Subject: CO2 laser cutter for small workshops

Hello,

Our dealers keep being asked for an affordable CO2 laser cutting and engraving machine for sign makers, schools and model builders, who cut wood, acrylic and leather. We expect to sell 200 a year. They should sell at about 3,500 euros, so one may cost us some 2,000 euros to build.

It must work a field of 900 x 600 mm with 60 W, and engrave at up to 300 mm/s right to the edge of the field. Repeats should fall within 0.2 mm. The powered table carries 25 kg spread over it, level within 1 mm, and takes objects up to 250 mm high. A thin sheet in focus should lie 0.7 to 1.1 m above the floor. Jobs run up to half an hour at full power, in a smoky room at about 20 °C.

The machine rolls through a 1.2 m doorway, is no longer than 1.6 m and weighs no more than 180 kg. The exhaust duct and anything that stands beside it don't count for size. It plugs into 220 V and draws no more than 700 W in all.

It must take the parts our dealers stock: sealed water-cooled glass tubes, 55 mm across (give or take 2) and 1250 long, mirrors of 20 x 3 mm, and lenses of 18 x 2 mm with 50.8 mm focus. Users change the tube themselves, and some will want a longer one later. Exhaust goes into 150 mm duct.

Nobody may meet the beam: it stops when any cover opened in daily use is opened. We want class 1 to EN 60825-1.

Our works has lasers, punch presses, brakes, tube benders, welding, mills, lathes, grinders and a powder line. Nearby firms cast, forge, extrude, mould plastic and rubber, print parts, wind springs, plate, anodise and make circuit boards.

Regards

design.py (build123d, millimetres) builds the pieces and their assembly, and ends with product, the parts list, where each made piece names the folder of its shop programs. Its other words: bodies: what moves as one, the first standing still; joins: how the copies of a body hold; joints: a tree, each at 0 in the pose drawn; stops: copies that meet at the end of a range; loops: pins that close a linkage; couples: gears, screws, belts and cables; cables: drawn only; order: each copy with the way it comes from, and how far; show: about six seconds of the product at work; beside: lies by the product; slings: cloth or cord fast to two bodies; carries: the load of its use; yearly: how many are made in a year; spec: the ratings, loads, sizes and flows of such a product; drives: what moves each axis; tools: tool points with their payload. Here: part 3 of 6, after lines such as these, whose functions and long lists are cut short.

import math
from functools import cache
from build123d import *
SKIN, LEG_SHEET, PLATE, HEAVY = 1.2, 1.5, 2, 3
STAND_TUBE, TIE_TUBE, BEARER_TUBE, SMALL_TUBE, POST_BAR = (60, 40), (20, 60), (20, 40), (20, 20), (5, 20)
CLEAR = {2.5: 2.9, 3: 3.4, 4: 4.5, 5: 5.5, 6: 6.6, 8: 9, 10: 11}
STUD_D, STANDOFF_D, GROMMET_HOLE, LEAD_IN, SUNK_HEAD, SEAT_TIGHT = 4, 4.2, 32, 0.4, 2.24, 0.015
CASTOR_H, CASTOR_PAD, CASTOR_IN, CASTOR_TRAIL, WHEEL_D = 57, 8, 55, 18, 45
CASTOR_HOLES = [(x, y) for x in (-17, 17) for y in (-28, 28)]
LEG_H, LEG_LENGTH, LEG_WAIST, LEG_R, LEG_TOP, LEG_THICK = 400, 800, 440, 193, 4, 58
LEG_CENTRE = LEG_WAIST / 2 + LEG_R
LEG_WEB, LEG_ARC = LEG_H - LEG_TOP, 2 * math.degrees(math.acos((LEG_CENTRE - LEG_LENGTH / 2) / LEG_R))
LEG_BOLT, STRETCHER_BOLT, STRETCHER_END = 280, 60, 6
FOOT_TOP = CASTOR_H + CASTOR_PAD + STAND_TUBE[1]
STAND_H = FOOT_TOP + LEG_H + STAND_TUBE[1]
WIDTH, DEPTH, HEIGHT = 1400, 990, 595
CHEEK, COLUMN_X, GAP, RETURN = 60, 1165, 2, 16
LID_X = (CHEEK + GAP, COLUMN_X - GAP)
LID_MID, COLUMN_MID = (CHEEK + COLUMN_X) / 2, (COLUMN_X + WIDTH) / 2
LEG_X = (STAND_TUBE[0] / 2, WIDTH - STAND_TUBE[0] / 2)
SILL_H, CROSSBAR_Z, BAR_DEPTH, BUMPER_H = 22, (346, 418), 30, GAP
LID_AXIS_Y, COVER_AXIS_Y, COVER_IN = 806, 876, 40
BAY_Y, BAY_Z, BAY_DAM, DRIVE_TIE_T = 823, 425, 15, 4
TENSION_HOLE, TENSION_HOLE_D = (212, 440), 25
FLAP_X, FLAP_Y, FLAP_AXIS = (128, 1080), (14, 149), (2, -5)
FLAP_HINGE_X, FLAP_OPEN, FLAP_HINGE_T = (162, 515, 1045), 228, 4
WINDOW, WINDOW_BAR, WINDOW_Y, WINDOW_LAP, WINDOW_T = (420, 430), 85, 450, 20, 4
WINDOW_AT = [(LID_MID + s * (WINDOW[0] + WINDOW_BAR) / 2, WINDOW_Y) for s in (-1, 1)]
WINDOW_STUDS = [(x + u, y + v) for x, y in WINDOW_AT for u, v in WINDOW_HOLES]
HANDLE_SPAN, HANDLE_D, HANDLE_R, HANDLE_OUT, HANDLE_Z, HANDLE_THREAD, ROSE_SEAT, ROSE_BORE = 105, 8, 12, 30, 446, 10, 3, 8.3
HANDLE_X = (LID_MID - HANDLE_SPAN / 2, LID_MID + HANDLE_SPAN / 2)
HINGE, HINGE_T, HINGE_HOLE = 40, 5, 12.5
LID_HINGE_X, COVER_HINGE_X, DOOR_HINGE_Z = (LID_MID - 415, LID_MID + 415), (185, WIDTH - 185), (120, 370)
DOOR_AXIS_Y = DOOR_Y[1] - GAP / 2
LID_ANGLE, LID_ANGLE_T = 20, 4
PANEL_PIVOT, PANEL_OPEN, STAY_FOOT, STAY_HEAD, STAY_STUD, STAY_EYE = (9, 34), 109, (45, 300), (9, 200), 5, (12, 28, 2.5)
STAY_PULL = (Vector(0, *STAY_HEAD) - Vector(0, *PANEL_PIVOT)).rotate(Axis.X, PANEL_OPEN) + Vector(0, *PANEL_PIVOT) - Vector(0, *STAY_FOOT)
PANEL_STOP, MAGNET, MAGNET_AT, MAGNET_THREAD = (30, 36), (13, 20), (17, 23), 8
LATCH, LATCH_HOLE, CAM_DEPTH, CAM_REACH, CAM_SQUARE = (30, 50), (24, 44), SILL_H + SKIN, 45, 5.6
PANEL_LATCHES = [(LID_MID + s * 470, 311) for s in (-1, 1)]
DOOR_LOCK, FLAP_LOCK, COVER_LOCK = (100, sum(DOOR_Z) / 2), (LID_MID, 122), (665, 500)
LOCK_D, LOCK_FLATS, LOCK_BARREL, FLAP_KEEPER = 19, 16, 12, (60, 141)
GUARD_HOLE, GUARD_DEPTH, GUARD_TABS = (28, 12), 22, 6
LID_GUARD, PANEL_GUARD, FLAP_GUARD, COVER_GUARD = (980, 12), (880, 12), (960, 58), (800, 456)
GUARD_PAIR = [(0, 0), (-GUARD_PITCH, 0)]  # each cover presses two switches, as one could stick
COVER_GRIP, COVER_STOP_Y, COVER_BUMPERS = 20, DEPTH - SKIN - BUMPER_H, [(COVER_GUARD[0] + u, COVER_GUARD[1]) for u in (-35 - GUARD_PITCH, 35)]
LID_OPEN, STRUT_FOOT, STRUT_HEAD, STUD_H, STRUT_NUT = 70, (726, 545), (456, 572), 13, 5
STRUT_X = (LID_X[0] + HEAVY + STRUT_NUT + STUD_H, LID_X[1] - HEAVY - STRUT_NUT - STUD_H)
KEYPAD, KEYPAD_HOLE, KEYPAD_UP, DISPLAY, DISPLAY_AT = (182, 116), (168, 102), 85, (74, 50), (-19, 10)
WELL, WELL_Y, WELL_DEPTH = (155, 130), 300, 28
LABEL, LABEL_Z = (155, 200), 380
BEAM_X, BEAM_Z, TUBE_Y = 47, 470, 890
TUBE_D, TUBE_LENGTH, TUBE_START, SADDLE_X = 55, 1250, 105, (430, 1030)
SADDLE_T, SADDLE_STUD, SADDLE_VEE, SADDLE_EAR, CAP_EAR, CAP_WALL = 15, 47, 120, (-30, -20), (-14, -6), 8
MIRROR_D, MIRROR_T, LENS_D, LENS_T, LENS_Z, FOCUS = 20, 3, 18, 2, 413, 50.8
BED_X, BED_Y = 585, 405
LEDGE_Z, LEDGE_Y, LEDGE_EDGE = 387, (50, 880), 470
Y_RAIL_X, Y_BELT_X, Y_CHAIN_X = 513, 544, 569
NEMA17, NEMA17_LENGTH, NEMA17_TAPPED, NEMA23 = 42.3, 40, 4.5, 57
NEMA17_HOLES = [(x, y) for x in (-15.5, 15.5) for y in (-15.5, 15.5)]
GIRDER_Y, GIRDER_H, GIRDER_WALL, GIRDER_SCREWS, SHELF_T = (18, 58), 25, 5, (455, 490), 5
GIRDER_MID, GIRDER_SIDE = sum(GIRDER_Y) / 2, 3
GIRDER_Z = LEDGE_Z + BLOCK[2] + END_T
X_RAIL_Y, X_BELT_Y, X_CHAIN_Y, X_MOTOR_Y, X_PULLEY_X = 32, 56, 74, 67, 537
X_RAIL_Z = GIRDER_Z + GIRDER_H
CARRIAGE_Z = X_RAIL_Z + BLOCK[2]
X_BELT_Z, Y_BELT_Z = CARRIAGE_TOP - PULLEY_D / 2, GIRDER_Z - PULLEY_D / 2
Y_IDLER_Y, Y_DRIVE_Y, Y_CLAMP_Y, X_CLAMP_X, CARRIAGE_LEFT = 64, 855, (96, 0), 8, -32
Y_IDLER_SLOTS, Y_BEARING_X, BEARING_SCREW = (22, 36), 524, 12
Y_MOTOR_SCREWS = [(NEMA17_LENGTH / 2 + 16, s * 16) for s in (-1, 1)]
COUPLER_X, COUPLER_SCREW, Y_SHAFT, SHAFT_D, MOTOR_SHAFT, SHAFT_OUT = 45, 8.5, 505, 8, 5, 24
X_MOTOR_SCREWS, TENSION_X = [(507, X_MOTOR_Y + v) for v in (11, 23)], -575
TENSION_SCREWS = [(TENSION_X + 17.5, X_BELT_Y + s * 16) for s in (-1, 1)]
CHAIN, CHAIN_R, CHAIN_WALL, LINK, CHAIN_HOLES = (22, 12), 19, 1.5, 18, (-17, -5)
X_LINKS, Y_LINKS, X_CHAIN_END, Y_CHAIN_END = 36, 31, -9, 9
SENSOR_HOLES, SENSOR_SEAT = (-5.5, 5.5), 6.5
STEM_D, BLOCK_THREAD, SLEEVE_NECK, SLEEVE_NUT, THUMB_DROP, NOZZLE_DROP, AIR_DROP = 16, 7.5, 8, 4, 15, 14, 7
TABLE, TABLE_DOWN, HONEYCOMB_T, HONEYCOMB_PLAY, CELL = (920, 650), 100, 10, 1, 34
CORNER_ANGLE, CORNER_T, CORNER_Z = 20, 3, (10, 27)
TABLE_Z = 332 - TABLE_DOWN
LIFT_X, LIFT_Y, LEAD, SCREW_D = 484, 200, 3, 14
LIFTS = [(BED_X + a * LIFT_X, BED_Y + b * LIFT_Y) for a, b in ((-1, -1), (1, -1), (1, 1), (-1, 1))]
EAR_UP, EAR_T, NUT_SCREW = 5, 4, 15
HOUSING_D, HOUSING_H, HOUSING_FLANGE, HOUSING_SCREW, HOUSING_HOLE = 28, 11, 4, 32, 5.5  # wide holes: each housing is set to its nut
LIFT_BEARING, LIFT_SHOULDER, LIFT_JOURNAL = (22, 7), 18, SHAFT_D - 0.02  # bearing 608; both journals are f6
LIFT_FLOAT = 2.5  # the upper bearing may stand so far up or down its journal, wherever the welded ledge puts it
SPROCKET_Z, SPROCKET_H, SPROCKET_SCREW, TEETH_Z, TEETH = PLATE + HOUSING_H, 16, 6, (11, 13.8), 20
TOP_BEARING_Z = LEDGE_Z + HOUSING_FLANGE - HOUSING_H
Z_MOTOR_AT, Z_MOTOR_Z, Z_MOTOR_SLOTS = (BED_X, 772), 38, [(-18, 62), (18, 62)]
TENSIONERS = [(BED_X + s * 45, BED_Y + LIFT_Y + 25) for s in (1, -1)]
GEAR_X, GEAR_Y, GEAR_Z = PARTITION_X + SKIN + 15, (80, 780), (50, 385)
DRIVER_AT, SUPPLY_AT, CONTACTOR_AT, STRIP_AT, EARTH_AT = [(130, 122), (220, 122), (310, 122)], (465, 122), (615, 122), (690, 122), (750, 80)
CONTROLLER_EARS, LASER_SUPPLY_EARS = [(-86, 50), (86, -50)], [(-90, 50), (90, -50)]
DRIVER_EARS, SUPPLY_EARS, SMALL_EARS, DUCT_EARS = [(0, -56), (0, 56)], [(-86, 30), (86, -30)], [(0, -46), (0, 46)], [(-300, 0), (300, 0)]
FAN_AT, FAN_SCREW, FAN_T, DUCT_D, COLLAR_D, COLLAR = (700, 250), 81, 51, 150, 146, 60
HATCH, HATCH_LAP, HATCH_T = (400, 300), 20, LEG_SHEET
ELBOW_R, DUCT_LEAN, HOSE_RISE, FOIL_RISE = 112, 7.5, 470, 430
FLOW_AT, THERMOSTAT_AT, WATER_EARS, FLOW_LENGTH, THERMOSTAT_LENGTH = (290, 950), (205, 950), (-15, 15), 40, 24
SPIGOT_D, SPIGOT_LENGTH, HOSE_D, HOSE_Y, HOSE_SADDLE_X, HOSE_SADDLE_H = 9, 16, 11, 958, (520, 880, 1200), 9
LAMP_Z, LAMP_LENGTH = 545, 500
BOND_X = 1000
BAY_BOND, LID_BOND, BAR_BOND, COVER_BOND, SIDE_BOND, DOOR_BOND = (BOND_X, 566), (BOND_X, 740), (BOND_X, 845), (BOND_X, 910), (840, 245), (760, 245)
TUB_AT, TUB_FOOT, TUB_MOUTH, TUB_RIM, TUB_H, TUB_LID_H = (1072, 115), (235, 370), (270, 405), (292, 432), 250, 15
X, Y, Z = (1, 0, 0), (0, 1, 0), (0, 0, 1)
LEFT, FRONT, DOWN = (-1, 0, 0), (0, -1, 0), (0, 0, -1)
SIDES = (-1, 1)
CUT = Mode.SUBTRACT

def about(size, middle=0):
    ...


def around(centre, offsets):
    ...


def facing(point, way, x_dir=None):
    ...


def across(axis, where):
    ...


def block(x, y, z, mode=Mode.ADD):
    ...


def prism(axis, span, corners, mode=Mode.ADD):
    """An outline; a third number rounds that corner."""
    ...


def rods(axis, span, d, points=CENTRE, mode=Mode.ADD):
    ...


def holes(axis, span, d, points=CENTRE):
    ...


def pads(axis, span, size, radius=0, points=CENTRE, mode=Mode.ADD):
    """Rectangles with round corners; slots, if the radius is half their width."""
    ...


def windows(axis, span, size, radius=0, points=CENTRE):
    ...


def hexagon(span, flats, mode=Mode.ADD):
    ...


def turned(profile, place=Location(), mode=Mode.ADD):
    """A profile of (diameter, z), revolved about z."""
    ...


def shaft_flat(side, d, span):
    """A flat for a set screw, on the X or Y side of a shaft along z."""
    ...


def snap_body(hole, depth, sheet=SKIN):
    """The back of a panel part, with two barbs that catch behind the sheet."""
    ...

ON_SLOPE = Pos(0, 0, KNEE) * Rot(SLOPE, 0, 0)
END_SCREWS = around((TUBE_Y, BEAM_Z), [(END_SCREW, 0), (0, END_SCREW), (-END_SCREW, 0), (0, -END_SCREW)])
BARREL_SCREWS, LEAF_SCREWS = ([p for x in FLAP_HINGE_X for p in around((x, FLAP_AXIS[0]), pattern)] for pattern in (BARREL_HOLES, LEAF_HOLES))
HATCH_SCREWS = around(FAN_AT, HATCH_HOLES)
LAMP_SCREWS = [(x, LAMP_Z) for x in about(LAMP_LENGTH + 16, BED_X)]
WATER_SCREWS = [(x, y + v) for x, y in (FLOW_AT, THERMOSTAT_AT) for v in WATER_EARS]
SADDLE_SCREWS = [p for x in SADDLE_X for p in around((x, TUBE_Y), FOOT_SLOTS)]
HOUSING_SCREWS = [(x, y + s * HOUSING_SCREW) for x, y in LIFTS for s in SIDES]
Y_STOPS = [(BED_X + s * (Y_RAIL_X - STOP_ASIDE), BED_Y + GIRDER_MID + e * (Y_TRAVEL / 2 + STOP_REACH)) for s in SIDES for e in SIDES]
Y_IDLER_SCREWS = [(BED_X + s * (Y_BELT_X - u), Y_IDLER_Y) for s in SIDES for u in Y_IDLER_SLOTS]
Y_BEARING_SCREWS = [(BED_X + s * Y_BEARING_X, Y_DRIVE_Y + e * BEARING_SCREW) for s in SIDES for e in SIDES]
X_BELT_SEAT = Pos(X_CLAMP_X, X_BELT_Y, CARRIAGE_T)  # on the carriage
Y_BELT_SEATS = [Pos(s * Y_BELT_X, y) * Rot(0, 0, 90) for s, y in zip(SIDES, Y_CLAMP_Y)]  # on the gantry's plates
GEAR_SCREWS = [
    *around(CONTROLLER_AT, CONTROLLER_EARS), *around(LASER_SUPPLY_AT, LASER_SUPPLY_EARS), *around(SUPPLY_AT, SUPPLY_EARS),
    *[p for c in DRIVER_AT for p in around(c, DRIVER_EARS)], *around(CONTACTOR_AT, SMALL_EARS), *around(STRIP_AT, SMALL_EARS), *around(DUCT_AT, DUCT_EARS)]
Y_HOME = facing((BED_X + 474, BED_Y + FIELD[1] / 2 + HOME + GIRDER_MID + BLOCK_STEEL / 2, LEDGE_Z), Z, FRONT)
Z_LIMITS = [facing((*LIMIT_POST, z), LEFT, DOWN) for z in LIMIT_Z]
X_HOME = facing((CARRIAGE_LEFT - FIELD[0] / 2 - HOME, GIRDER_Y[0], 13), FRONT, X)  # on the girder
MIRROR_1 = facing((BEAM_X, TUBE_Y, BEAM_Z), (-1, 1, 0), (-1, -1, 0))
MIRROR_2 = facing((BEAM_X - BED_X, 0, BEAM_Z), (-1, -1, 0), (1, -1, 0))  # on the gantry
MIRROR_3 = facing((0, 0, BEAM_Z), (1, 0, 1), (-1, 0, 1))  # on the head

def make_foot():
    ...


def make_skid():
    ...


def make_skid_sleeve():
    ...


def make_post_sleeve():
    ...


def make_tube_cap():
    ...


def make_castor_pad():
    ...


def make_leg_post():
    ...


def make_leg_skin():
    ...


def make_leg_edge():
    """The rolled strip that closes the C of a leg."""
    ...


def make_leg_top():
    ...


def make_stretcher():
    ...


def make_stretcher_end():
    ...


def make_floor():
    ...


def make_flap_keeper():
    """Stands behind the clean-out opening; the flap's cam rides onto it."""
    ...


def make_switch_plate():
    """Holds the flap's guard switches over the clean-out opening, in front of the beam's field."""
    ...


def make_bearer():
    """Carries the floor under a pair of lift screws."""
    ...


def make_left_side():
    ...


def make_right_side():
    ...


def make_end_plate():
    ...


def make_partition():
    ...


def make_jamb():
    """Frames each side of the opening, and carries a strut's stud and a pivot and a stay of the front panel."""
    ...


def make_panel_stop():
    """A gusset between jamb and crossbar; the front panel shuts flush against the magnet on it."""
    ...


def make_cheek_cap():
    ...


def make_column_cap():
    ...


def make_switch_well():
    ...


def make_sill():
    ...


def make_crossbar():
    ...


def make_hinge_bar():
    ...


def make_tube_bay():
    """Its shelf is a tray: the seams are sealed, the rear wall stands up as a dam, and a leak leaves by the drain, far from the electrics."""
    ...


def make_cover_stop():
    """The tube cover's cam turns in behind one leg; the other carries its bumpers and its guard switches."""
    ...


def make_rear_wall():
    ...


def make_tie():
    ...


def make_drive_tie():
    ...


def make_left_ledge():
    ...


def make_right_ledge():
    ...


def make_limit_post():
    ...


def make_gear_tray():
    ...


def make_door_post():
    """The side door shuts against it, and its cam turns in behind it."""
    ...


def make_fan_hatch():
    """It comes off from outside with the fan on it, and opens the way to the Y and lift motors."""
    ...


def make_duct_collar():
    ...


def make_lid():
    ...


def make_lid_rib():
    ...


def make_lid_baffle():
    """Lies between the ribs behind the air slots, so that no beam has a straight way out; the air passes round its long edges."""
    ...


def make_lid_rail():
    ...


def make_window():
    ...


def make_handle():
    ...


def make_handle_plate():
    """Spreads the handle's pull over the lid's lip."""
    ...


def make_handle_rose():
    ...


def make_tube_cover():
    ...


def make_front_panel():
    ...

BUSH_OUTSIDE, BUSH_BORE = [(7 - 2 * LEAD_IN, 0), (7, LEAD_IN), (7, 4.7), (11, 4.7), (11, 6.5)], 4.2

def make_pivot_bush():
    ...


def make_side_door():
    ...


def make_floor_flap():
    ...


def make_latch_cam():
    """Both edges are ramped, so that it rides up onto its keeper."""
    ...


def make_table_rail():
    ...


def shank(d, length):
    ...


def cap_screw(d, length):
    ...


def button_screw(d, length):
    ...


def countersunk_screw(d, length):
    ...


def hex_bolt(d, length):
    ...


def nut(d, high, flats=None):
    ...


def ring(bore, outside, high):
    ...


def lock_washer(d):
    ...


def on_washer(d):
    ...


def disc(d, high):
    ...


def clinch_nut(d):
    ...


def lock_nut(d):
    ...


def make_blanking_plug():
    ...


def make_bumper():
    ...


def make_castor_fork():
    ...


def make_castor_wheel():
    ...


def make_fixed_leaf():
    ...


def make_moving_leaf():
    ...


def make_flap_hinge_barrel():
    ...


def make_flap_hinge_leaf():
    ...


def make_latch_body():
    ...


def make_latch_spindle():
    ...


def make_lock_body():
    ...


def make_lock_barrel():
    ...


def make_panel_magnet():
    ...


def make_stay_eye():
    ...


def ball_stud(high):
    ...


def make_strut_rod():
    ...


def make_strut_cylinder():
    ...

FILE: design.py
@cache
def make_lift_screw():
    shoulder, top = about(LIFT_BEARING[1] + 2 * LIFT_FLOAT, TOP_BEARING_Z + LIFT_BEARING[1] / 2 - SPROCKET_Z)
    with BuildPart() as screw:  # Tr14 x 3
        turned([*shank(LIFT_JOURNAL, 7), (LIFT_JOURNAL, SPROCKET_H), (SCREW_D, SPROCKET_H), (SCREW_D, shoulder - 2), (11, shoulder - 2), (11, shoulder),
                (LIFT_JOURNAL, shoulder), (LIFT_JOURNAL, top - 0.5), (7, top), (0, top)])
        shaft_flat(X, SHAFT_D, about(8, SPROCKET_SCREW))
    return screw.part


@cache
def make_lift_nut():
    with BuildPart() as part:
        turned([(SCREW_D + 0.1, -6), (38, -6), (38, 0), (20, 0), (20, 19), (19, 20), (SCREW_D + 0.1, 20)])
        holes(Z, (-6, 0), 4, [(0, s * NUT_SCREW) for s in SIDES])
    return part.part


@cache
def make_honeycomb():
    row_pitch = CELL * math.sqrt(3) / 2
    rows, columns = int((TABLE[1] - 30) / row_pitch), int((TABLE[0] - 30) / CELL)
    cell = RegularPolygon((CELL - 0.6) / 2, 6, major_radius=False, rotation=30).wire()
    cells = [Pos((k - (columns - 1 - j % 2) / 2) * CELL, (j - (rows - 1) / 2) * row_pitch) * cell for j in range(rows) for k in range(columns - j % 2)]
    pattern = Face(Rectangle(*[s - 2 * HONEYCOMB_PLAY for s in TABLE]).wire(), cells)
    with BuildPart() as bed:
        extrude(pattern, HONEYCOMB_T, dir=Z, clean=False)
    return bed.part


def upper_run(links, fixed):
    """How much of a drag chain lies between its bend and its moving end, in the middle of the travel."""
    return (links * LINK - math.pi * CHAIN_R - fixed) / 2


@cache
def drag_chain(links, fixed):
    """Lower run, bend and upper run. The moving end is at x = 0 and the fixed end at x = fixed; only their brackets are screwed down."""
    (wide, high), run = CHAIN, upper_run(links, fixed)
    centre, upper = (-run, CHAIN_R + high / 2), 2 * CHAIN_R
    with BuildPart() as chain:  # its links are drawn as one piece
        for width, depth, mode in ((wide, high, Mode.ADD), (wide - 5, high - 2 * CHAIN_WALL, CUT)):
            with BuildSketch(across(Y, -width / 2)):
                with Locations(centre):
                    Circle(CHAIN_R + depth / 2)
                    Circle(CHAIN_R - depth / 2, mode=CUT)
                    Rectangle(upper, 2 * upper, align=(Align.MIN, Align.CENTER), mode=CUT)
                for z, length in ((high / 2, run + fixed), (upper + high / 2, run)):
                    with Locations((-run, z)):
                        Rectangle(length, depth, align=(Align.MIN, Align.CENTER))
            extrude(amount=width, dir=Y, mode=mode)
        for end, floor, gaps in ((fixed, 0, 0), (0, upper, upper + high)):
            block((end - LINK - 4, end), about(wide - 5), (floor + CHAIN_WALL, floor + high), CUT)
            holes(Z, (floor, floor + CHAIN_WALL), CLEAR[3], [(end + u, 0) for u in CHAIN_HOLES])
            windows(Y, about(wide), (2, 10), 0, [(end - k * LINK, gaps) for k in range(2, int((run + end) / LINK) + 1)])
    return chain.part


# Bought optics and services

@cache
def make_laser_tube():
    """Gas reservoir, water jacket and discharge bore, one inside the other; the beam leaves at z = 0."""
    end, d = TUBE_LENGTH, TUBE_D
    with BuildPart() as tube:
        turned([(0, 3), (14, 3), (14, 0), (30, 0), (30, 18), (24, 18), (24, 70), (d, 95), (d, end - 95), (24, end - 70), (24, end - 18), (30, end - 18), (30, end), (0, end)])
        turned([(24, 76), (d - 4, 97), (d - 4, end - 97), (24, end - 76)], mode=CUT)
        turned([(12, 40), (21, 40), (21, end - 40), (12, end - 40)], mode=CUT)
        holes(Z, (6, end - 6), 9)
        rods(X, (11, 26), SPIGOT_D, [(0, 55), (0, end - 55)])  # water spigots
        holes(X, (8, 26), 6.5, [(0, 55), (0, end - 55)])
        rods(X, (11, 24), 2, [(0, 28), (0, end - 28)])  # cathode and anode pins
    return tube.part


@cache
def make_anode_boot():
    with BuildPart() as boot:
        turned([(2, 0), (16, 0), (16, 22), (9, 30), (6, 30), (6, 8), (2, 8)])
    return boot.part


@cache
def make_air_elbow():
    with BuildPart() as elbow:  # M5 to 6 mm push-in
        rods(Z, (-4, 0), 5)
        hexagon((0, 4), 8)
        rods(Z, (4, 10), 7)
        rods(Y, (-5, 16), 10, [(0, 12)])
        holes(Y, (4, 16), 6, [(0, 12)])
        holes(Y, (-1.5, 4), 3, [(0, 12)])
        holes(Z, (-4, 12), 2.5)
    return elbow.part


@cache
def make_sensor():
    """It senses at its far end in y, where each target passes within 2 mm."""
    with BuildPart() as sensor:
        block(about(18), (-6, 24), (0, 10))
        holes(Z, (0, 10), 3.2, [(x, 0) for x in SENSOR_HOLES])
        holes(Z, (SENSOR_SEAT, 10), 6, [(x, 0) for x in SENSOR_HOLES])
    return sensor.part


@cache
def make_guard_switch():
    """Two contacts, which are closed only while the shut door holds the plunger in, as drawn."""
    with BuildPart() as switch:
        pads(Z, (0, 1), [s + 3 for s in GUARD_HOLE], 1.5)
        snap_body(GUARD_HOLE, GUARD_DEPTH)
        turned([(0, 1), (7, 1), (4, GAP - 0.1), (0, GAP - 0.1)])
        pads(Z, (-GUARD_DEPTH - GUARD_TABS, -GUARD_DEPTH), (0.8, 4.8), 0, [(x, 0) for x in (-9, -3, 3, 9)])
    return switch.part


@cache
def water_switch(length):
    with BuildPart() as switch:
        pads(Z, (0, 3), (14, 40), 3)
        pads(Z, (0, 24), (length, 20), 3)
        rods(X, about(length + 2 * SPIGOT_LENGTH), SPIGOT_D, [(0, 12)])
        holes(X, about(length + 2 * SPIGOT_LENGTH), 6, [(0, 12)])
        holes(Z, (0, 3), CLEAR[4], [(0, v) for v in WATER_EARS])
    return switch.part


@cache
def make_lamp():
    with BuildPart() as lamp:
        pads(Z, (0, 3), (LAMP_LENGTH + 30, 16), 3)
        prism(X, about(LAMP_LENGTH), [(-11, 0), (11, 0), (11, 20, 9), (-11, 20, 9)])
        holes(Z, (0, 3), CLEAR[4], [(x - BED_X, 0) for x, _ in LAMP_SCREWS])
    return lamp.part


@cache
def make_fan_frame():
    with BuildPart() as frame:
        rods(Z, (0, FAN_T), 172)
        pads(Z, (0, FAN_T), (172, 150), mode=Mode.INTERSECT)
        holes(Z, (0, FAN_T), DUCT_D - 6)
        for d in range(64, 140, 16):  # finger guard
            turned([(d, FAN_T - 2), (d + 4, FAN_T - 2), (d + 4, FAN_T), (d, FAN_T)])
        for size in ((148, 5), (5, 148)):
            pads(Z, (FAN_T - 4, FAN_T), size)
        turned([(0, 10), (8, 10), (8, FAN_T - 12), (52, FAN_T - 12), (52, FAN_T), (0, FAN_T)])
        holes(Z, (0, FAN_T), CLEAR[4], [(s * FAN_SCREW, 0) for s in SIDES])
    return frame.part


@cache
def make_fan_impeller():
    with BuildPart() as impeller:
        rods(Z, (6, FAN_T - 12.2), 56)
        for k in range(5):
            with Locations(Rot(0, 0, 72 * k) * Pos(44, 0, 22) * Rot(35, 0, 0)):
                Box(46, 42, 2)
        holes(Z, (9.8, FAN_T), 8.06)
    return impeller.part


def corrugated(bore, outside, start, end, pitch):
    """Half the section of a ribbed hose between two plain cuffs."""
    count = int((end - start - 60) / pitch * 2) // 2 * 2
    ribs = [(outside + 7 * (k % 2), start + 30 + k * pitch / 2) for k in range(count + 1)]
    return [(bore, start), (outside, start), *ribs, (outside, end), (bore, end), *[(d - outside + bore, z) for d, z in ribs[::-1]]]


@cache
def make_exhaust_hose():
    """It leaves the collar along y and bends up; its origin is the end of the bend."""
    bore, outside = COLLAR_D, DUCT_D - 1
    with BuildPart() as hose:
        with BuildSketch():
            Circle(outside / 2)
            Circle(bore / 2, mode=CUT)
        revolve(axis=Axis((0, -ELBOW_R, 0), LEFT), revolution_arc=90)
        turned([(bore, 0), (outside, 0), (outside, COLLAR - 8), (bore, COLLAR - 8)], facing((0, -ELBOW_R, -ELBOW_R), FRONT, X))
        turned(corrugated(bore, outside, 0, HOSE_RISE, 12))
    return hose.part


@cache
def make_foil_duct():
    with BuildPart() as duct:
        turned(corrugated(DUCT_D - 1, DUCT_D + 1, 0, FOIL_RISE, 26))
    return duct.part


@cache
def hose_clip(d):
    with BuildPart() as clip:
        rods(Z, about(10), d + 1.6)
        rods(X, about(22), 9, [(d / 2 + 4.6, 0)])
        holes(Z, about(10), d)
    return clip.part


@cache
def make_water_clip():
    with BuildPart() as clip:
        rods(Z, about(6), HOSE_D + 3)
        pads(Z, about(6), (6, 5), 1, [(0, HOSE_D / 2 + 2.5)])
        holes(Z, about(6), HOSE_D)
    return clip.part


@cache
def make_hose_saddle():
    with BuildPart() as saddle:
        pads(Z, (0, 3), (20, 20), 2)
        rods(X, about(8), HOSE_D + 3, [(0, HOSE_SADDLE_H)])
        holes(X, about(20), HOSE_D, [(0, HOSE_SADDLE_H)])
    return saddle.part


@cache
def make_tub():
    with BuildPart() as tub:
        for wall, mode in ((0, Mode.ADD), (1.6, CUT)):
            for size, z in ((TUB_FOOT, wall), (TUB_MOUTH, TUB_H)):
                with BuildSketch(Plane.XY.offset(z)):
                    RectangleRounded(size[0] - 2 * wall, size[1] - 2 * wall, 32 - wall)
            loft(mode=mode)
            if not wall:
                pads(Z, (TUB_H - 3, TUB_H), [s - 5 for s in TUB_RIM], 42)
    return tub.part


@cache
def make_tub_lid():
    with BuildPart() as lid:
        pads(Z, (-8, TUB_LID_H), TUB_RIM, 44)
        fillet(lid.edges().group_by(Axis.Z)[-1], 7)
        windows(Z, (-8, 0), [s - 4 for s in TUB_RIM], 42)
        windows(Z, (0, TUB_LID_H - 3), [s - 11 for s in TUB_RIM], 39)
        windows(Z, (TUB_LID_H - 1.5, TUB_LID_H), (14, 270), 7, [(s * x, -10) for s in SIDES for x in (40, 70, 100)])
        windows(Z, (0, TUB_LID_H), (150, 45), 5, [(0, 165)])
        holes(Z, (0, TUB_LID_H), 16, [(0, -165)])
    return lid.part


@cache
def make_tub_handle():
    with BuildPart() as handle:
        prism(X, about(14), [(-68, 0), (-55, 22, 14), (55, 22, 14), (68, 0), (58, 0), (50, 15, 9), (-50, 15, 9), (-58, 0)])
    return handle.part


@cache
def make_tub_clip():
    with BuildPart() as clip:
        prism(X, about(140), [(16, TUB_LID_H), (16, TUB_LID_H + 5, 2), (-8, TUB_LID_H + 5, 9), (-8, -14, 4), (5, -14), (5, -8), (0, -8), (0, TUB_LID_H)])
        windows(Y, (-8, 6), (116, 44), 10, [(0, -16)])
    return clip.part


@cache
def make_water_pump():
    with BuildPart() as pump:
        pads(Z, (0, 65), (60, 90), 12)
        windows(Y, (-45, -41), (3, 40), 0, [(x, 30) for x in range(-14, 15, 7)])
        rods(Z, (65, 88), SPIGOT_D, [(0, 20)])
        holes(Z, (30, 88), 6, [(0, 20)])
        holes(Y, (-42, 22), 8, [(0, 30)])
    return pump.part


@cache
def make_compressor():
    with BuildPart() as compressor:
        pads(Z, (0, 30), (24, 110), 4, [(-50, 0), (50, 0)])
        rods(X, about(190), 90, [(0, 70)])
        for angle in range(-60, 61, 20):
            with Locations(Pos(0, 0, 70) * Rot(angle, 0, 0) * Pos(0, 0, 48)):
                Box(140, 3, 14)
        rods(X, (95, 115), 6, [(0, 70)])
        holes(X, (90, 115), 4, [(0, 70)])
    return compressor.part


# Bought electrics. Each lies on z = 0 and faces up.

@cache
def make_keypad_case():
    with BuildPart() as case:
        pads(Z, (0, 4), KEYPAD, 5)
        chamfer(case.edges().group_by(Axis.Z)[-1], 1.5)
        snap_body(KEYPAD_HOLE, 22)
        windows(Z, (3, 4), (KEYPAD[0] - 24, KEYPAD[1] - 20), 3)
        windows(Z, (0, 3), DISPLAY, 0, [DISPLAY_AT])
    return case.part


@cache
def make_keypad_membrane():
    keys = [(-38 + 20.6 * k, -34) for k in range(6)] + [(x, y) for x in (44, 65) for y in (-17, 0)]
    with BuildPart() as membrane:
        pads(Z, (3, 4), (KEYPAD[0] - 24, KEYPAD[1] - 20), 3)
        windows(Z, (3, 4), DISPLAY, 0, [DISPLAY_AT])
        pads(Z, (4, 5), (16, 11), 2.5, keys)
        pads(Z, (4, 5), (11, 10), 2.5, around((54, 28), [(-14, 0), (14, 0), (0, 12.5), (0, -12.5)]))
        rods(Z, (4, 5), 12, [(54, 28)])
        rods(Z, (4, 5), 16, [(-60, -33)])
    return membrane.part


@cache
def make_keypad_display():
    with BuildPart() as display:
        pads(Z, (0, 2), DISPLAY, 0, [DISPLAY_AT])
    return display.part


@cache
def make_warning_label():
    with BuildPart() as label:
        pads(Z, (0, 0.3), LABEL, 2)
    return label.part


@cache
def switch_body(tabs):
    with BuildPart() as body:
        turned([(0, -40), (21, -40), (21, -14), (22, -14), (22, 0), (29, 0), (29, 6), (26, 9), (14.1, 9), (14.1, -6), (0, -6)])
        pads(Z, (-47, -40), (1, 5), 0, [(-5, 0), (5, 0), (0, 6)][:tabs])
    return body.part


@cache
def make_stop_button():
    with BuildPart() as button:
        turned([(0, -2), (14, -2), (14, 13), (32, 13), (32, 23), (0, 23)])
        fillet(button.edges().sort_by(Axis.Z)[-1], 5)
    return button.part


@cache
def make_switch_key():
    with BuildPart() as key:
        rods(Z, (-5.9, 12), 14)
        pads(Y, about(2.4), (8, 10), 0, [(0, 15)])
        pads(Y, about(2.4), (22, 18), 7, [(0, 27)])
        holes(Y, about(2.4), 5, [(0, 30)])
    return key.part


@cache
def make_rocker_switch():
    with BuildPart() as switch:
        pads(Z, (-11, 0), (19, 12.7))
        pads(Z, (0, 2), (21, 15))
        prism(Y, about(10), [(-8, 2), (8, 2), (8, 5), (-8, 3)])
        pads(Z, (-17, -11), (0.8, 4.8), 0, [(-3.5, 0), (3.5, 0)])
    return switch.part


@cache
def panel_part(hole, depth, mouth, mouth_depth):
    """A snap-in meter or socket."""
    with BuildPart() as part:
        pads(Z, (0, 2), [s + 4 for s in hole], 2)
        snap_body(hole, depth)
        windows(Z, (2 - mouth_depth, 2), mouth, 2)
    return part.part


@cache
def make_appliance_plug():
    with BuildPart() as plug:  # IEC 60320
        pads(Z, (-13, 2), (23, 16), 2)
        pads(Z, (2, 26), (27, 20), 4)
        turned([(0, 26), (14, 26), (9, 42), (0, 42)])
    return plug.part


@cache
def make_mains_plug():
    with BuildPart() as plug:  # CEE 7/7
        turned([(0, 0), (37, 0), (37, 18), (22, 30), (10, 55), (0, 55)])
        rods(Z, (-19, 0), 4.8, [(-9.5, 0), (9.5, 0)])
    return plug.part


def cased_unit(case, base, ears, terminals):
    """A closed case on a base with two screw holes; each row of terminals is (x, y, poles, along x)."""
    with BuildPart() as unit:
        pads(Z, (0, 3), base, 2)
        pads(Z, (3, case[2]), case[:2], 2)
        for x, y, poles, along_x in terminals:
            pads(Z, (case[2], case[2] + 10), (poles * 5 + 2, 10)[::1 if along_x else -1], 0, [(x, y)])
            steps = [(k - (poles - 1) / 2) * 5 for k in range(poles)]
            windows(Z, (case[2] + 7, case[2] + 10), (3, 3), 0, [(x + u, y) if along_x else (x, y + u) for u in steps])
        holes(Z, (0, 3), CLEAR[4], ears)
    return unit.part


@cache
def make_controller():
    return cased_unit((160, 130, 32), (184, 130), CONTROLLER_EARS, [(-55, -55, 6, True), (0, -55, 6, True), (55, -55, 6, True), (-45, 55, 10, True), (45, 55, 10, True), (70, 0, 8, False)])


@cache
def make_stepper_driver():
    return cased_unit((75, 98, 34), (75, 120), DRIVER_EARS, [(0, 40, 6, True), (28, -10, 6, False)])


@cache
def make_laser_supply():
    return cased_unit((167, 144, 97), (192, 144), LASER_SUPPLY_EARS, [(-72, 30, 6, False), (-72, -40, 4, False), (72, 50, 1, False)])


@cache
def make_dc_supply():
    return cased_unit((159, 97, 30), (184, 97), SUPPLY_EARS, [(70, 20, 3, False), (-70, 20, 4, False)])


@cache
def make_contactor():
    return cased_unit((36, 80, 60), (36, 102), SMALL_EARS, [(0, 32, 4, True), (0, -32, 4, True), (0, 0, 2, True)])


@cache
def make_terminal_strip():
    return cased_unit((30, 80, 8), (30, 102), SMALL_EARS, [(-8, 0, 12, False), (8, 0, 12, False)])


@cache
def make_wire_duct():
    with BuildPart() as duct:
        block(about(660), about(30), (0, 40))
        block(about(660), about(27), (3, 40), CUT)
        windows(Y, about(30), (10, 60), 0, [(x, 40) for x in range(-315, 316, 15)])
        holes(Z, (0, 3), CLEAR[4], DUCT_EARS)
    return duct.part


@cache
def make_ring_lug():
    with BuildPart() as lug:
        rods(Z, (0, 1), 9)
        block(about(4), (0, 8), (0, 1))
        block(about(4), (8, 16), (0, 4))
        holes(Z, (0, 1), 4.3)
    return lug.part


# Places in the machine

CABINET = Pos(0, 0, STAND_H)
LEGS = [Pos(x, DEPTH / 2, FOOT_TOP) * Rot(0, 0, turn) for x, turn in zip(LEG_X, (0, 180))]
LEG_WEBS = [leg * Pos(0, 0, LEG_WEB / 2) for leg in LEGS]
FEET = [leg * Pos(0, 0, -STAND_TUBE[1] / 2) for leg in LEGS]
SKIDS = [leg * Pos(0, 0, LEG_H + STAND_TUBE[1] / 2) for leg in LEGS]
CASTORS = [Pos(x, y, CASTOR_H) for x in LEG_X for y in (CASTOR_IN, DEPTH - CASTOR_IN)]
WHEELS = [castor * Pos(0, -CASTOR_TRAIL, WHEEL_D / 2 - CASTOR_H) for castor in CASTORS]
HINGES = [CABINET * place for place in (
    *[Pos(x, LID_AXIS_Y, HEIGHT) for x in LID_HINGE_X],
    *[Pos(x, COVER_AXIS_Y, HEIGHT) * Rot(0, 0, 180) for x in COVER_HINGE_X],
    *[facing((WIDTH, DOOR_AXIS_Y, z), X, DOWN) for z in DOOR_HINGE_Z])]

LATCHES = [CABINET * place for place in (
    *[facing((x, 0, z), FRONT, X) for x, z in PANEL_LATCHES],
    facing((WIDTH, *DOOR_LOCK), X, Z), facing((*FLAP_LOCK, -SKIN), DOWN, LEFT), facing((COVER_LOCK[0], DEPTH, COVER_LOCK[1]), Y, X))]
FINGER_LATCHES, LOCKS = LATCHES[:2], LATCHES[2:]
GUARDS = [CABINET * place * Pos(*aside) for aside in GUARD_PAIR for place in (
    Pos(*LID_GUARD, CROSSBAR_Z[1]), facing((COVER_GUARD[0], COVER_STOP_Y, COVER_GUARD[1]), Y, X),
    facing((*PANEL_GUARD, CROSSBAR_Z[0]), DOWN, X), facing((*FLAP_GUARD, PLATE), DOWN, X))]
BUMPERS = [*[facing((x, 9, CROSSBAR_Z[1]), DOWN) for x in LID_HINGE_X], *[facing((x, COVER_STOP_Y, z), FRONT) for x, z in COVER_BUMPERS]]
PANEL_STOPS = [CABINET * facing((x, SKIN + MAGNET[1] + HEAVY / 2, CROSSBAR_Z[0]), way, inward) for x, way, inward in ((CHEEK, Y, X), (COLUMN_X, FRONT, LEFT))]
MAGNETS = [CABINET * facing((x, SKIN + MAGNET[1], CROSSBAR_Z[0] - MAGNET_AT[1]), FRONT) for x in (CHEEK + MAGNET_AT[0], COLUMN_X - MAGNET_AT[0])]
PIVOTS = [CABINET * facing((x, *PANEL_PIVOT), way) for x, way in ((CHEEK, X), (COLUMN_X, LEFT))]
STRUT_WAY = (Vector(0, *STRUT_HEAD) - Vector(0, *STRUT_FOOT)).normalized()
STRUTS = [CABINET * facing((x, *STRUT_FOOT), STRUT_WAY, way) for x, way in zip(STRUT_X, (LEFT, X))]
STRUT_NUTS = [CABINET * facing((x, *p), way) for x, p, way in (
    (CHEEK, STRUT_FOOT, X), (COLUMN_X, STRUT_FOOT, LEFT), (LID_X[0] + HEAVY, STRUT_HEAD, X), (LID_X[1] - HEAVY, STRUT_HEAD, LEFT))]
WELL_Z = HEIGHT - WELL_DEPTH


def eyes(*ends):
    """Each place, with its eye's tail along y, and the sheet's thickness."""
    return [(CABINET * facing(point, way, Vector(tail).cross(Vector(way))), t) for point, way, tail, t in ends]


# The ends of the earth straps, and those of the front panel's stays, whose eyes lie in line with the pull of the open panel
LUGS = eyes(
    ((BOND_X, BAY_Y, BAY_BOND[1]), FRONT, LEFT, PLATE), ((*BAR_BOND, HEIGHT - PLATE), DOWN, LEFT, PLATE), ((WIDTH - SKIN, *SIDE_BOND), LEFT, DOWN, SKIN),
    ((WIDTH - SKIN, *DOOR_BOND), LEFT, DOWN, SKIN), ((*LID_BOND, HEIGHT - SKIN), DOWN, LEFT, SKIN), ((*COVER_BOND, HEIGHT - SKIN), DOWN, LEFT, SKIN))
STAY_EYES = eyes(
    *[((x, *STAY_FOOT), way, STAY_PULL, HEAVY) for x, way in ((CHEEK, X), (COLUMN_X, LEFT))],
    *[((x, *STAY_HEAD), way, -STAY_PULL.rotate(Axis.X, -PANEL_OPEN), SKIN) for x, way in ((LID_X[0] + SKIN, X), (LID_X[1] - SKIN, LEFT))])

BED = CABINET * Pos(BED_X, BED_Y, TABLE_Z)
EARS = [CABINET * Pos(x, y, TABLE_Z + EAR_UP) * Rot(0, 0, 180 * (x < BED_X)) for x, y in LIFTS]
CORNERS = [BED * Pos(a * (TABLE[0] / 2 + CORNER_T), b * (TABLE[1] / 2 + CORNER_T)) * Rot(0, 0, 90 * k) for k, (a, b) in enumerate(((-1, -1), (1, -1), (1, 1), (-1, 1)))]
HOUSINGS = [CABINET * facing((*p, z), way, X) for z, way in ((PLATE, Z), (LEDGE_Z + HOUSING_FLANGE, DOWN)) for p in LIFTS]
SPROCKETS = [CABINET * Pos(*p, SPROCKET_Z) * Rot(0, 0, -90) for p in (*LIFTS, Z_MOTOR_AT)]
Z_MOTOR = CABINET * facing((*Z_MOTOR_AT, Z_MOTOR_Z), DOWN, X)

Y_DRIVE = CABINET * Pos(BED_X, Y_DRIVE_Y, Y_BELT_Z)
Y_MOTOR = Y_DRIVE * facing((NEMA17_LENGTH / 2, 0, 0), X, Z)
COUPLERS = [Y_DRIVE * facing((s * COUPLER_X, 0, 0), (s, 0, 0), FRONT) for s in SIDES]
SHAFT_BLOCKS = [Y_DRIVE * facing((s * Y_BEARING_X, 0, 0), (s, 0, 0), (0, s, 0)) for s in SIDES]
Y_PULLEYS = [Y_DRIVE * facing((s * Y_BELT_X, 0, 0), (-s, 0, 0), FRONT) for s in SIDES]
Y_IDLERS = [CABINET * Pos(BED_X + s * Y_BELT_X, Y_IDLER_Y, Y_BELT_Z) * Rot(0, 0, 90 + 90 * s) for s in SIDES]
Y_RAILS = [CABINET * Pos(BED_X + s * Y_RAIL_X, BED_Y + GIRDER_MID, LEDGE_Z) * Rot(0, 0, 90) for s in SIDES]

GANTRY = CABINET * Pos(BED_X, BED_Y, 0)
DECK = GANTRY * Pos(0, 0, GIRDER_Z)
X_GUIDE = GANTRY * Pos(0, X_RAIL_Y, X_RAIL_Z)
X_MOTOR = GANTRY * facing((X_PULLEY_X, X_MOTOR_Y, X_BELT_Z), FRONT, X)
X_PULLEY = GANTRY * facing((X_PULLEY_X, X_BELT_Y, X_BELT_Z), FRONT, Z)
CLEVIS = GANTRY * Pos(-X_PULLEY_X, X_BELT_Y, X_BELT_Z)
IDLERS = [*[place * Rot(0, 90, 0) for place in Y_IDLERS], CLEVIS * Rot(-90, 0, 0)]
CARRIAGE = GANTRY * Pos(0, 0, CARRIAGE_Z)
CLAMPS = [*[DECK * seat for seat in Y_BELT_SEATS], CARRIAGE * X_BELT_SEAT]
Y_CHAIN = GANTRY * Pos(Y_CHAIN_X, Y_CHAIN_END, LEDGE_Z) * Rot(0, 0, 90)
X_CHAIN = DECK * Pos(X_CHAIN_END, X_CHAIN_Y, SHELF_T)
MOUNTS = [CABINET * MIRROR_1, GANTRY * MIRROR_2, GANTRY * MIRROR_3]
LENS = GANTRY * Pos(0, 0, LENS_Z)
AIR_ELBOW = LENS * facing((0, -11, -NOZZLE_DROP - AIR_DROP), FRONT, X)
LASER_TUBE = CABINET * facing((TUBE_START, TUBE_Y, BEAM_Z), X, Z)
SENSORS = [*[CABINET * place for place in (*Z_LIMITS, Y_HOME)], DECK * X_HOME]
SADDLES = [CABINET * Pos(x, TUBE_Y, BEAM_Z) for x in SADDLE_X]
SADDLE_STUDS = [place * Pos(0, s * SADDLE_STUD) for place in SADDLES for s in SIDES]

FAN = CABINET * facing((FAN_AT[0], DEPTH, FAN_AT[1]), FRONT, X)
SPIGOT = CABINET * facing((FAN_AT[0], DEPTH, FAN_AT[1]), Y, X)
HOSE = CABINET * Pos(FAN_AT[0], DEPTH + HATCH_T + COLLAR, FAN_AT[1]) * Rot(0, -DUCT_LEAN, 0) * Pos(0, ELBOW_R, ELBOW_R)
TUB = Pos(*TUB_AT, 0)
PUMP = TUB * Pos(0, 100, 1.6)
WATER_CLIPS = [
    *[LASER_TUBE * facing((20, 0, z), X, Z) for z in (55, TUBE_LENGTH - 55)],
    *[CABINET * facing((x + s * (length + SPIGOT_LENGTH) / 2, y, BAY_Z + 12), X, Y) for (x, y), length in ((THERMOSTAT_AT, THERMOSTAT_LENGTH), (FLOW_AT, FLOW_LENGTH)) for s in SIDES],
    PUMP * Pos(0, 20, 78)]


def on_tray(point, high=0):
    return CABINET * facing((GEAR_X + high, *point), X, Y)


def on_rear(point):
    return CABINET * facing((point[0], DEPTH, point[1]), Y, X)


# The seats of the screws that have a lock washer
CASTOR_SEATS = [place * facing((*p, -3), DOWN) for place in CASTORS for p in CASTOR_HOLES]
HATCH_SEATS = [on_rear(p) * Pos(0, 0, HATCH_T) for p in HATCH_SCREWS]
END_SEATS = [CABINET * facing((x, *p), way) for x, way in ((-SKIN, LEFT), (WIDTH + SKIN, X)) for p in END_SCREWS]
LEAF_SEATS = [CABINET * facing((*p, -FLAP_HINGE_T), DOWN) for p in LEAF_SCREWS]
CAM_SEATS = [place * facing((0, 0, -CAM_DEPTH - PLATE), DOWN) for place in LATCHES]
Y_BRACKET_SEATS = [Y_DRIVE * facing((x, LEDGE_Y[1] - Y_DRIVE_Y - PLATE, z), FRONT) for x, z in Y_MOTOR_SCREWS]
MOTOR_SEATS = [motor * Pos(*p, PLATE) for motor in (Y_MOTOR, X_MOTOR) for p in NEMA17_HOLES]
BLOCK_SEATS = [CABINET * facing((*p, LEDGE_Z - HEAVY), DOWN) for p in Y_BEARING_SCREWS]
Y_STOP_SEATS = [CABINET * Pos(*p, LEDGE_Z) for p in Y_STOPS]
IDLER_SEATS = [CABINET * Pos(*p, LEDGE_Z + PLATE) for p in Y_IDLER_SCREWS]
X_BRACKET_SEATS = [DECK * Pos(*p, t) for t, spots in ((HEAVY, TENSION_SCREWS), (PLATE, X_MOTOR_SCREWS)) for p in spots]
EARTH_SEAT = on_tray(EARTH_AT, 1)


if __name__ == "__main__":
    assembly = Compound(children=[
        *[place * make_foot() for place in FEET],  # Foot
        *[place * make_skid() for place in SKIDS],  # Skid
        *[place * facing((0, s * (DEPTH / 2 - PLATE), 0), (0, s, 0), X) * make_tube_cap() for place in FEET + SKIDS for s in SIDES],  # Tube cap
        *[place * make_leg_post() for place in LEG_WEBS],  # Leg post
        *[skid * Pos(0, s * LEG_BOLT) * make_skid_sleeve() for skid in SKIDS for s in SIDES],  # Skid sleeve
        *[web * facing((0, 0, s * STRETCHER_BOLT), X) * make_post_sleeve() for web in LEG_WEBS for s in SIDES],  # Post sleeve
        *[web * Rot(0, 0, turn) * Pos(s * (LEG_THICK - LEG_SHEET) / 2, 0) * make_leg_skin() for web in LEG_WEBS for turn in (0, 180) for s in SIDES],  # Leg skin
        *[web * Rot(0, 0, turn) * Pos(0, LEG_CENTRE) * make_leg_edge() for web in LEG_WEBS for turn in (0, 180)],  # Leg edge
        *[leg * Pos(0, 0, LEG_WEB) * make_leg_top() for leg in LEGS],  # Leg top
        *[leg * facing((0, s * LEG_BOLT, LEG_WEB), DOWN) * nut(8, 6.5, 14) for leg in LEGS for s in SIDES],  # Weld nut
        *[leg * Pos(0, s * LEG_BOLT, STAND_H - FOOT_TOP + PLATE) * cap_screw(8, 55) for leg in LEGS for s in SIDES],  # Leg bolt
        *[place * make_castor_pad() for place in CASTORS],  # Castor pad
        *[place * make_castor_fork() for place in CASTORS],  # Castor fork
        *[place * make_castor_wheel() for place in WHEELS],  # Castor wheel
        *[seat * lock_washer(6) for seat in CASTOR_SEATS],  # Castor lock washer
        *[seat * on_washer(6) * button_screw(6, 10) for seat in CASTOR_SEATS],  # Castor screw
        Pos(WIDTH / 2, DEPTH / 2, FOOT_TOP + LEG_WEB / 2) * make_stretcher(),  # Stretcher-1
        *[web * Pos((STAND_TUBE[0] + STRETCHER_END) / 2, 0) * make_stretcher_end() for web in LEG_WEBS],  # Stretcher end
        *[web * facing((-STAND_TUBE[0] / 2, 0, s * STRETCHER_BOLT), LEFT) * hex_bolt(10, 80) for web in LEG_WEBS for s in SIDES],  # Stretcher bolt
        *[web * facing((STAND_TUBE[0] / 2 + STRETCHER_END, 0, s * STRETCHER_BOLT), X) * nut(10, 8.4) for web in LEG_WEBS for s in SIDES],  # Stretcher nut

        CABINET * make_floor(),  # Floor-1
        *[CABINET * Pos(WIDTH / 2, BED_Y + s * LIFT_Y, -STAND_TUBE[1] / 2) * make_bearer() for s in SIDES],  # Bearer
        CABINET * make_left_side(),  # Left side-1
        CABINET * make_right_side(),  # Right side-1
        CABINET * make_partition(),  # Partition-1
        CABINET * make_rear_wall(),  # Rear wall-1
        *[CABINET * Pos(x, 0) * make_jamb() for x in (CHEEK - HEAVY, COLUMN_X)],  # Jamb
        CABINET * make_cheek_cap(),  # Cheek cap-1
        CABINET * make_column_cap(),  # Column cap-1
        CABINET * Pos(COLUMN_MID, WELL_Y, WELL_Z) * make_switch_well(),  # Switch well-1
        CABINET * make_sill(),  # Sill-1
        CABINET * make_crossbar(),  # Crossbar-1
        CABINET * make_hinge_bar(),  # Hinge bar-1
        CABINET * make_tube_bay(),  # Tube bay-1
        CABINET * Pos(0, LEDGE_Y[0] - TIE_TUBE[0] / 2, LEDGE_Z - TIE_TUBE[1] / 2) * make_tie(),  # Tie-1
        CABINET * make_drive_tie(),  # Drive tie-1
        CABINET * make_left_ledge(),  # Left ledge-1
        CABINET * make_right_ledge(),  # Right ledge-1
        CABINET * make_limit_post(),  # Limit post-1
        CABINET * make_gear_tray(),  # Gear tray-1
        CABINET * make_door_post(),  # Door post-1
        CABINET * make_cover_stop(),  # Cover stop-1
        *[place * make_panel_stop() for place in PANEL_STOPS],  # Panel stop
        CABINET * make_flap_keeper(),  # Flap keeper-1
        CABINET * Pos(*FLAP_GUARD, PLATE) * make_switch_plate(),  # Switch plate-1
        SPIGOT * make_fan_hatch(),  # Fan hatch-1
        *[on_rear(p) * facing((0, 0, -SKIN), DOWN) * clinch_nut(4) for p in HATCH_SCREWS],  # Hatch nut
        *[seat * lock_washer(4) for seat in HATCH_SEATS],  # Hatch lock washer
        *[seat * on_washer(4) * cap_screw(4, 8) for seat in HATCH_SEATS],  # Hatch screw
        SPIGOT * Pos(0, 0, HATCH_T) * make_duct_collar(),  # Duct collar-1
        *[CABINET * Pos(x, TUBE_Y, BEAM_Z) * make_end_plate() for x in (-SKIN, WIDTH)],  # End plate
        *[CABINET * facing((x, *p), way) * clinch_nut(4) for x, way in ((SKIN, X), (WIDTH - SKIN, LEFT)) for p in END_SCREWS],  # End nut
        *[seat * lock_washer(4) for seat in END_SEATS],  # End lock washer
        *[seat * on_washer(4) * cap_screw(4, 8) for seat in END_SEATS],  # End screw
        *[CABINET * facing((*p, 0), DOWN) * clinch_nut(4) for p in (*HOUSING_SCREWS, *around(Z_MOTOR_AT, Z_MOTOR_SLOTS), *TENSIONERS)],  # Floor nut
        *[CABINET * Pos(*p, PLATE) * clinch_nut(3) for p in BARREL_SCREWS],  # Barrel nut
        *[place * facing((s * HINGE_HOLE, HINGE_HOLE, -PLATE), DOWN) * clinch_nut(4) for place in HINGES[:3] for s in SIDES],  # Bar nut
        *[CABINET * facing((*p, BAY_Z - PLATE), DOWN) * clinch_nut(4) for p in (*SADDLE_SCREWS, *WATER_SCREWS)],  # Bay nut
        *[CABINET * facing((x, BAY_Y + PLATE, z), Y) * clinch_nut(4) for x, z in LAMP_SCREWS],  # Lamp nut
        *[CABINET * facing((GEAR_X - PLATE, *p), LEFT) * clinch_nut(4) for p in (*GEAR_SCREWS, EARTH_AT)],  # Tray nut
        *[CABINET * facing((*p, LEDGE_Z - HEAVY), DOWN) * clinch_nut(4) for p in Y_IDLER_SCREWS],  # Ledge nut
        *[CABINET * facing((*p, LEDGE_Z - HEAVY), DOWN) * clinch_nut(5) for p in Y_STOPS],  # Y stop nut
        *[place * facing((0, 0, -HEAVY), DOWN) * clinch_nut(4) for place in PIVOTS],  # Pivot nut
        *[place * nut(6, STRUT_NUT) for place in STRUT_NUTS],  # Strut nut
        *[place * Pos(0, 0, -t) * disc(STUD_D, 8) for place, t in LUGS[:4]],  # Cabinet lug stud
        *[place * Pos(0, 0, -t) * disc(STUD_D, 8) for place, t in LUGS[4:]],  # Cover lug stud
        *[place * make_ring_lug() for place, _ in LUGS],  # Ring lug
        *[place * Pos(0, 0, 1) * nut(4, 3.2) for place, _ in LUGS],  # Lug nut
        *[place * Pos(0, 0, -t) * disc(STAY_STUD, 12) for place, t in STAY_EYES],  # Stay stud
        *[place * make_stay_eye() for place, _ in STAY_EYES],  # Stay eye
        *[place * Pos(0, 0, STAY_EYE[2]) * lock_nut(5) for place, _ in STAY_EYES],  # Stay nut
        *[place * facing((0, 0, -HEAVY), DOWN) * cap_screw(4, 10) for place in MAGNETS],  # Magnet screw
        *[place * make_panel_magnet() for place in MAGNETS],  # Panel magnet
        CABINET * facing((0, *TENSION_HOLE), X) * make_blanking_plug(),  # Blanking plug-1

        CABINET * make_lid(),  # Lid-1
        *[CABINET * Pos(x, 0) * make_lid_rib() for x in (LID_X[0], LID_X[1] - HEAVY)],  # Lid rib
        CABINET * ON_SLOPE * Pos(LID_MID, 0) * make_lid_baffle(),  # Lid baffle-1
        CABINET * Pos(0, LID_AXIS_Y - HINGE_HOLE - LID_ANGLE / 2, HEIGHT - SKIN) * Rot(-90, 0, 0) * make_lid_rail(),  # Lid rail-1
        *[CABINET * Pos(*p, HEIGHT - SKIN) * make_window() for p in WINDOW_AT],  # Window
        *[CABINET * facing((*p, HEIGHT), DOWN) * disc(4, 12) for p in WINDOW_STUDS],  # Window stud
        *[CABINET * facing((*p, HEIGHT - SKIN - WINDOW_T), DOWN) * ring(4.3, 9, 0.8) for p in WINDOW_STUDS],  # Window washer
        *[CABINET * facing((*p, HEIGHT - SKIN - WINDOW_T - 0.8), DOWN) * nut(4, 3.2) for p in WINDOW_STUDS],  # Window nut
        CABINET * facing((LID_MID, -ROSE_SEAT, HANDLE_Z), FRONT, X) * make_handle(),  # Handle-1
        *[CABINET * facing((x, 0, HANDLE_Z), FRONT) * make_handle_rose() for x in HANDLE_X],  # Handle rose
        CABINET * facing((LID_MID, SKIN, HANDLE_Z), Y, X) * make_handle_plate(),  # Handle plate-1
        *[CABINET * facing((x, SKIN + HEAVY, HANDLE_Z), Y) * cap_screw(4, 16) for x in HANDLE_X],  # Handle screw
        CABINET * make_tube_cover(),  # Tube cover-1
        CABINET * make_front_panel(),  # Front panel-1
        CABINET * make_side_door(),  # Side door-1
        CABINET * make_floor_flap(),  # Floor flap-1
        *[place * make_pivot_bush() for place in PIVOTS],  # Pivot bush
        *[place * Pos(0, 0, BUSH_OUTSIDE[-1][1]) * cap_screw(4, 12) for place in PIVOTS],  # Pivot screw
        *[place * make_fixed_leaf() for place in HINGES],  # Fixed leaf
        *[place * make_moving_leaf() for place in HINGES],  # Moving leaf
        *[place * Pos(s * HINGE_HOLE, y, HINGE_T) * countersunk_screw(4, 10) for y in (HINGE_HOLE, -HINGE_HOLE) for place in HINGES for s in SIDES],  # Hinge screw
        *[place * facing((s * HINGE_HOLE, y, -SKIN), DOWN) * clinch_nut(4) for y, first in ((HINGE_HOLE, 3), (-HINGE_HOLE, 2)) for place in HINGES[first:] for s in SIDES],  # Hinge nut
        *[CABINET * Pos(x, *FLAP_AXIS) * make_flap_hinge_barrel() for x in FLAP_HINGE_X],  # Flap barrel
        *[CABINET * Pos(x, *FLAP_AXIS) * make_flap_hinge_leaf() for x in FLAP_HINGE_X],  # Flap leaf
        *[CABINET * facing((*p, -FLAP_HINGE_T), DOWN) * button_screw(3, 8) for p in BARREL_SCREWS],  # Barrel screw
        *[seat * lock_washer(4) for seat in LEAF_SEATS],  # Leaf lock washer
        *[seat * on_washer(4) * button_screw(4, 8) for seat in LEAF_SEATS],  # Leaf screw
        *[CABINET * Pos(*p) * clinch_nut(4) for p in LEAF_SCREWS],  # Leaf nut
        *[place * make_latch_body() for place in FINGER_LATCHES],  # Latch body
        *[place * make_latch_spindle() for place in FINGER_LATCHES],  # Latch spindle
        *[place * make_lock_body() for place in LOCKS],  # Lock body
        *[place * make_lock_barrel() for place in LOCKS],  # Lock barrel
        *[place * facing((0, 0, -SKIN), DOWN) * nut(LOCK_D, 3, 22) for place in LOCKS],  # Lock nut
        *[place * Pos(0, 0, -CAM_DEPTH) * make_latch_cam() for place in LATCHES],  # Latch cam
        *[seat * lock_washer(4) for seat in CAM_SEATS],  # Latch lock washer
        *[seat * on_washer(4) * button_screw(4, 6) for seat in CAM_SEATS],  # Latch screw
        *[CABINET * place * make_bumper() for place in BUMPERS],  # Bumper
        *[place * make_guard_switch() for place in GUARDS],  # Guard switch
        *[place * Pos(0, 0, STRUT_NUT) * ball_stud(STRUT_X[0] - CHEEK - STRUT_NUT) for place in STRUT_NUTS[:2]],  # Frame stud
        *[place * Pos(0, 0, STRUT_NUT) * ball_stud(STUD_H) for place in STRUT_NUTS[2:]],  # Lid stud
        *[place * make_strut_rod() for place in STRUTS],  # Strut rod
        *[place * make_strut_cylinder() for place in STRUTS],  # Strut cylinder

        *[BED * Pos(0, s * (TABLE[1] - SMALL_TUBE[0]) / 2, SMALL_TUBE[1] / 2) * make_table_rail() for s in SIDES],  # Table rail
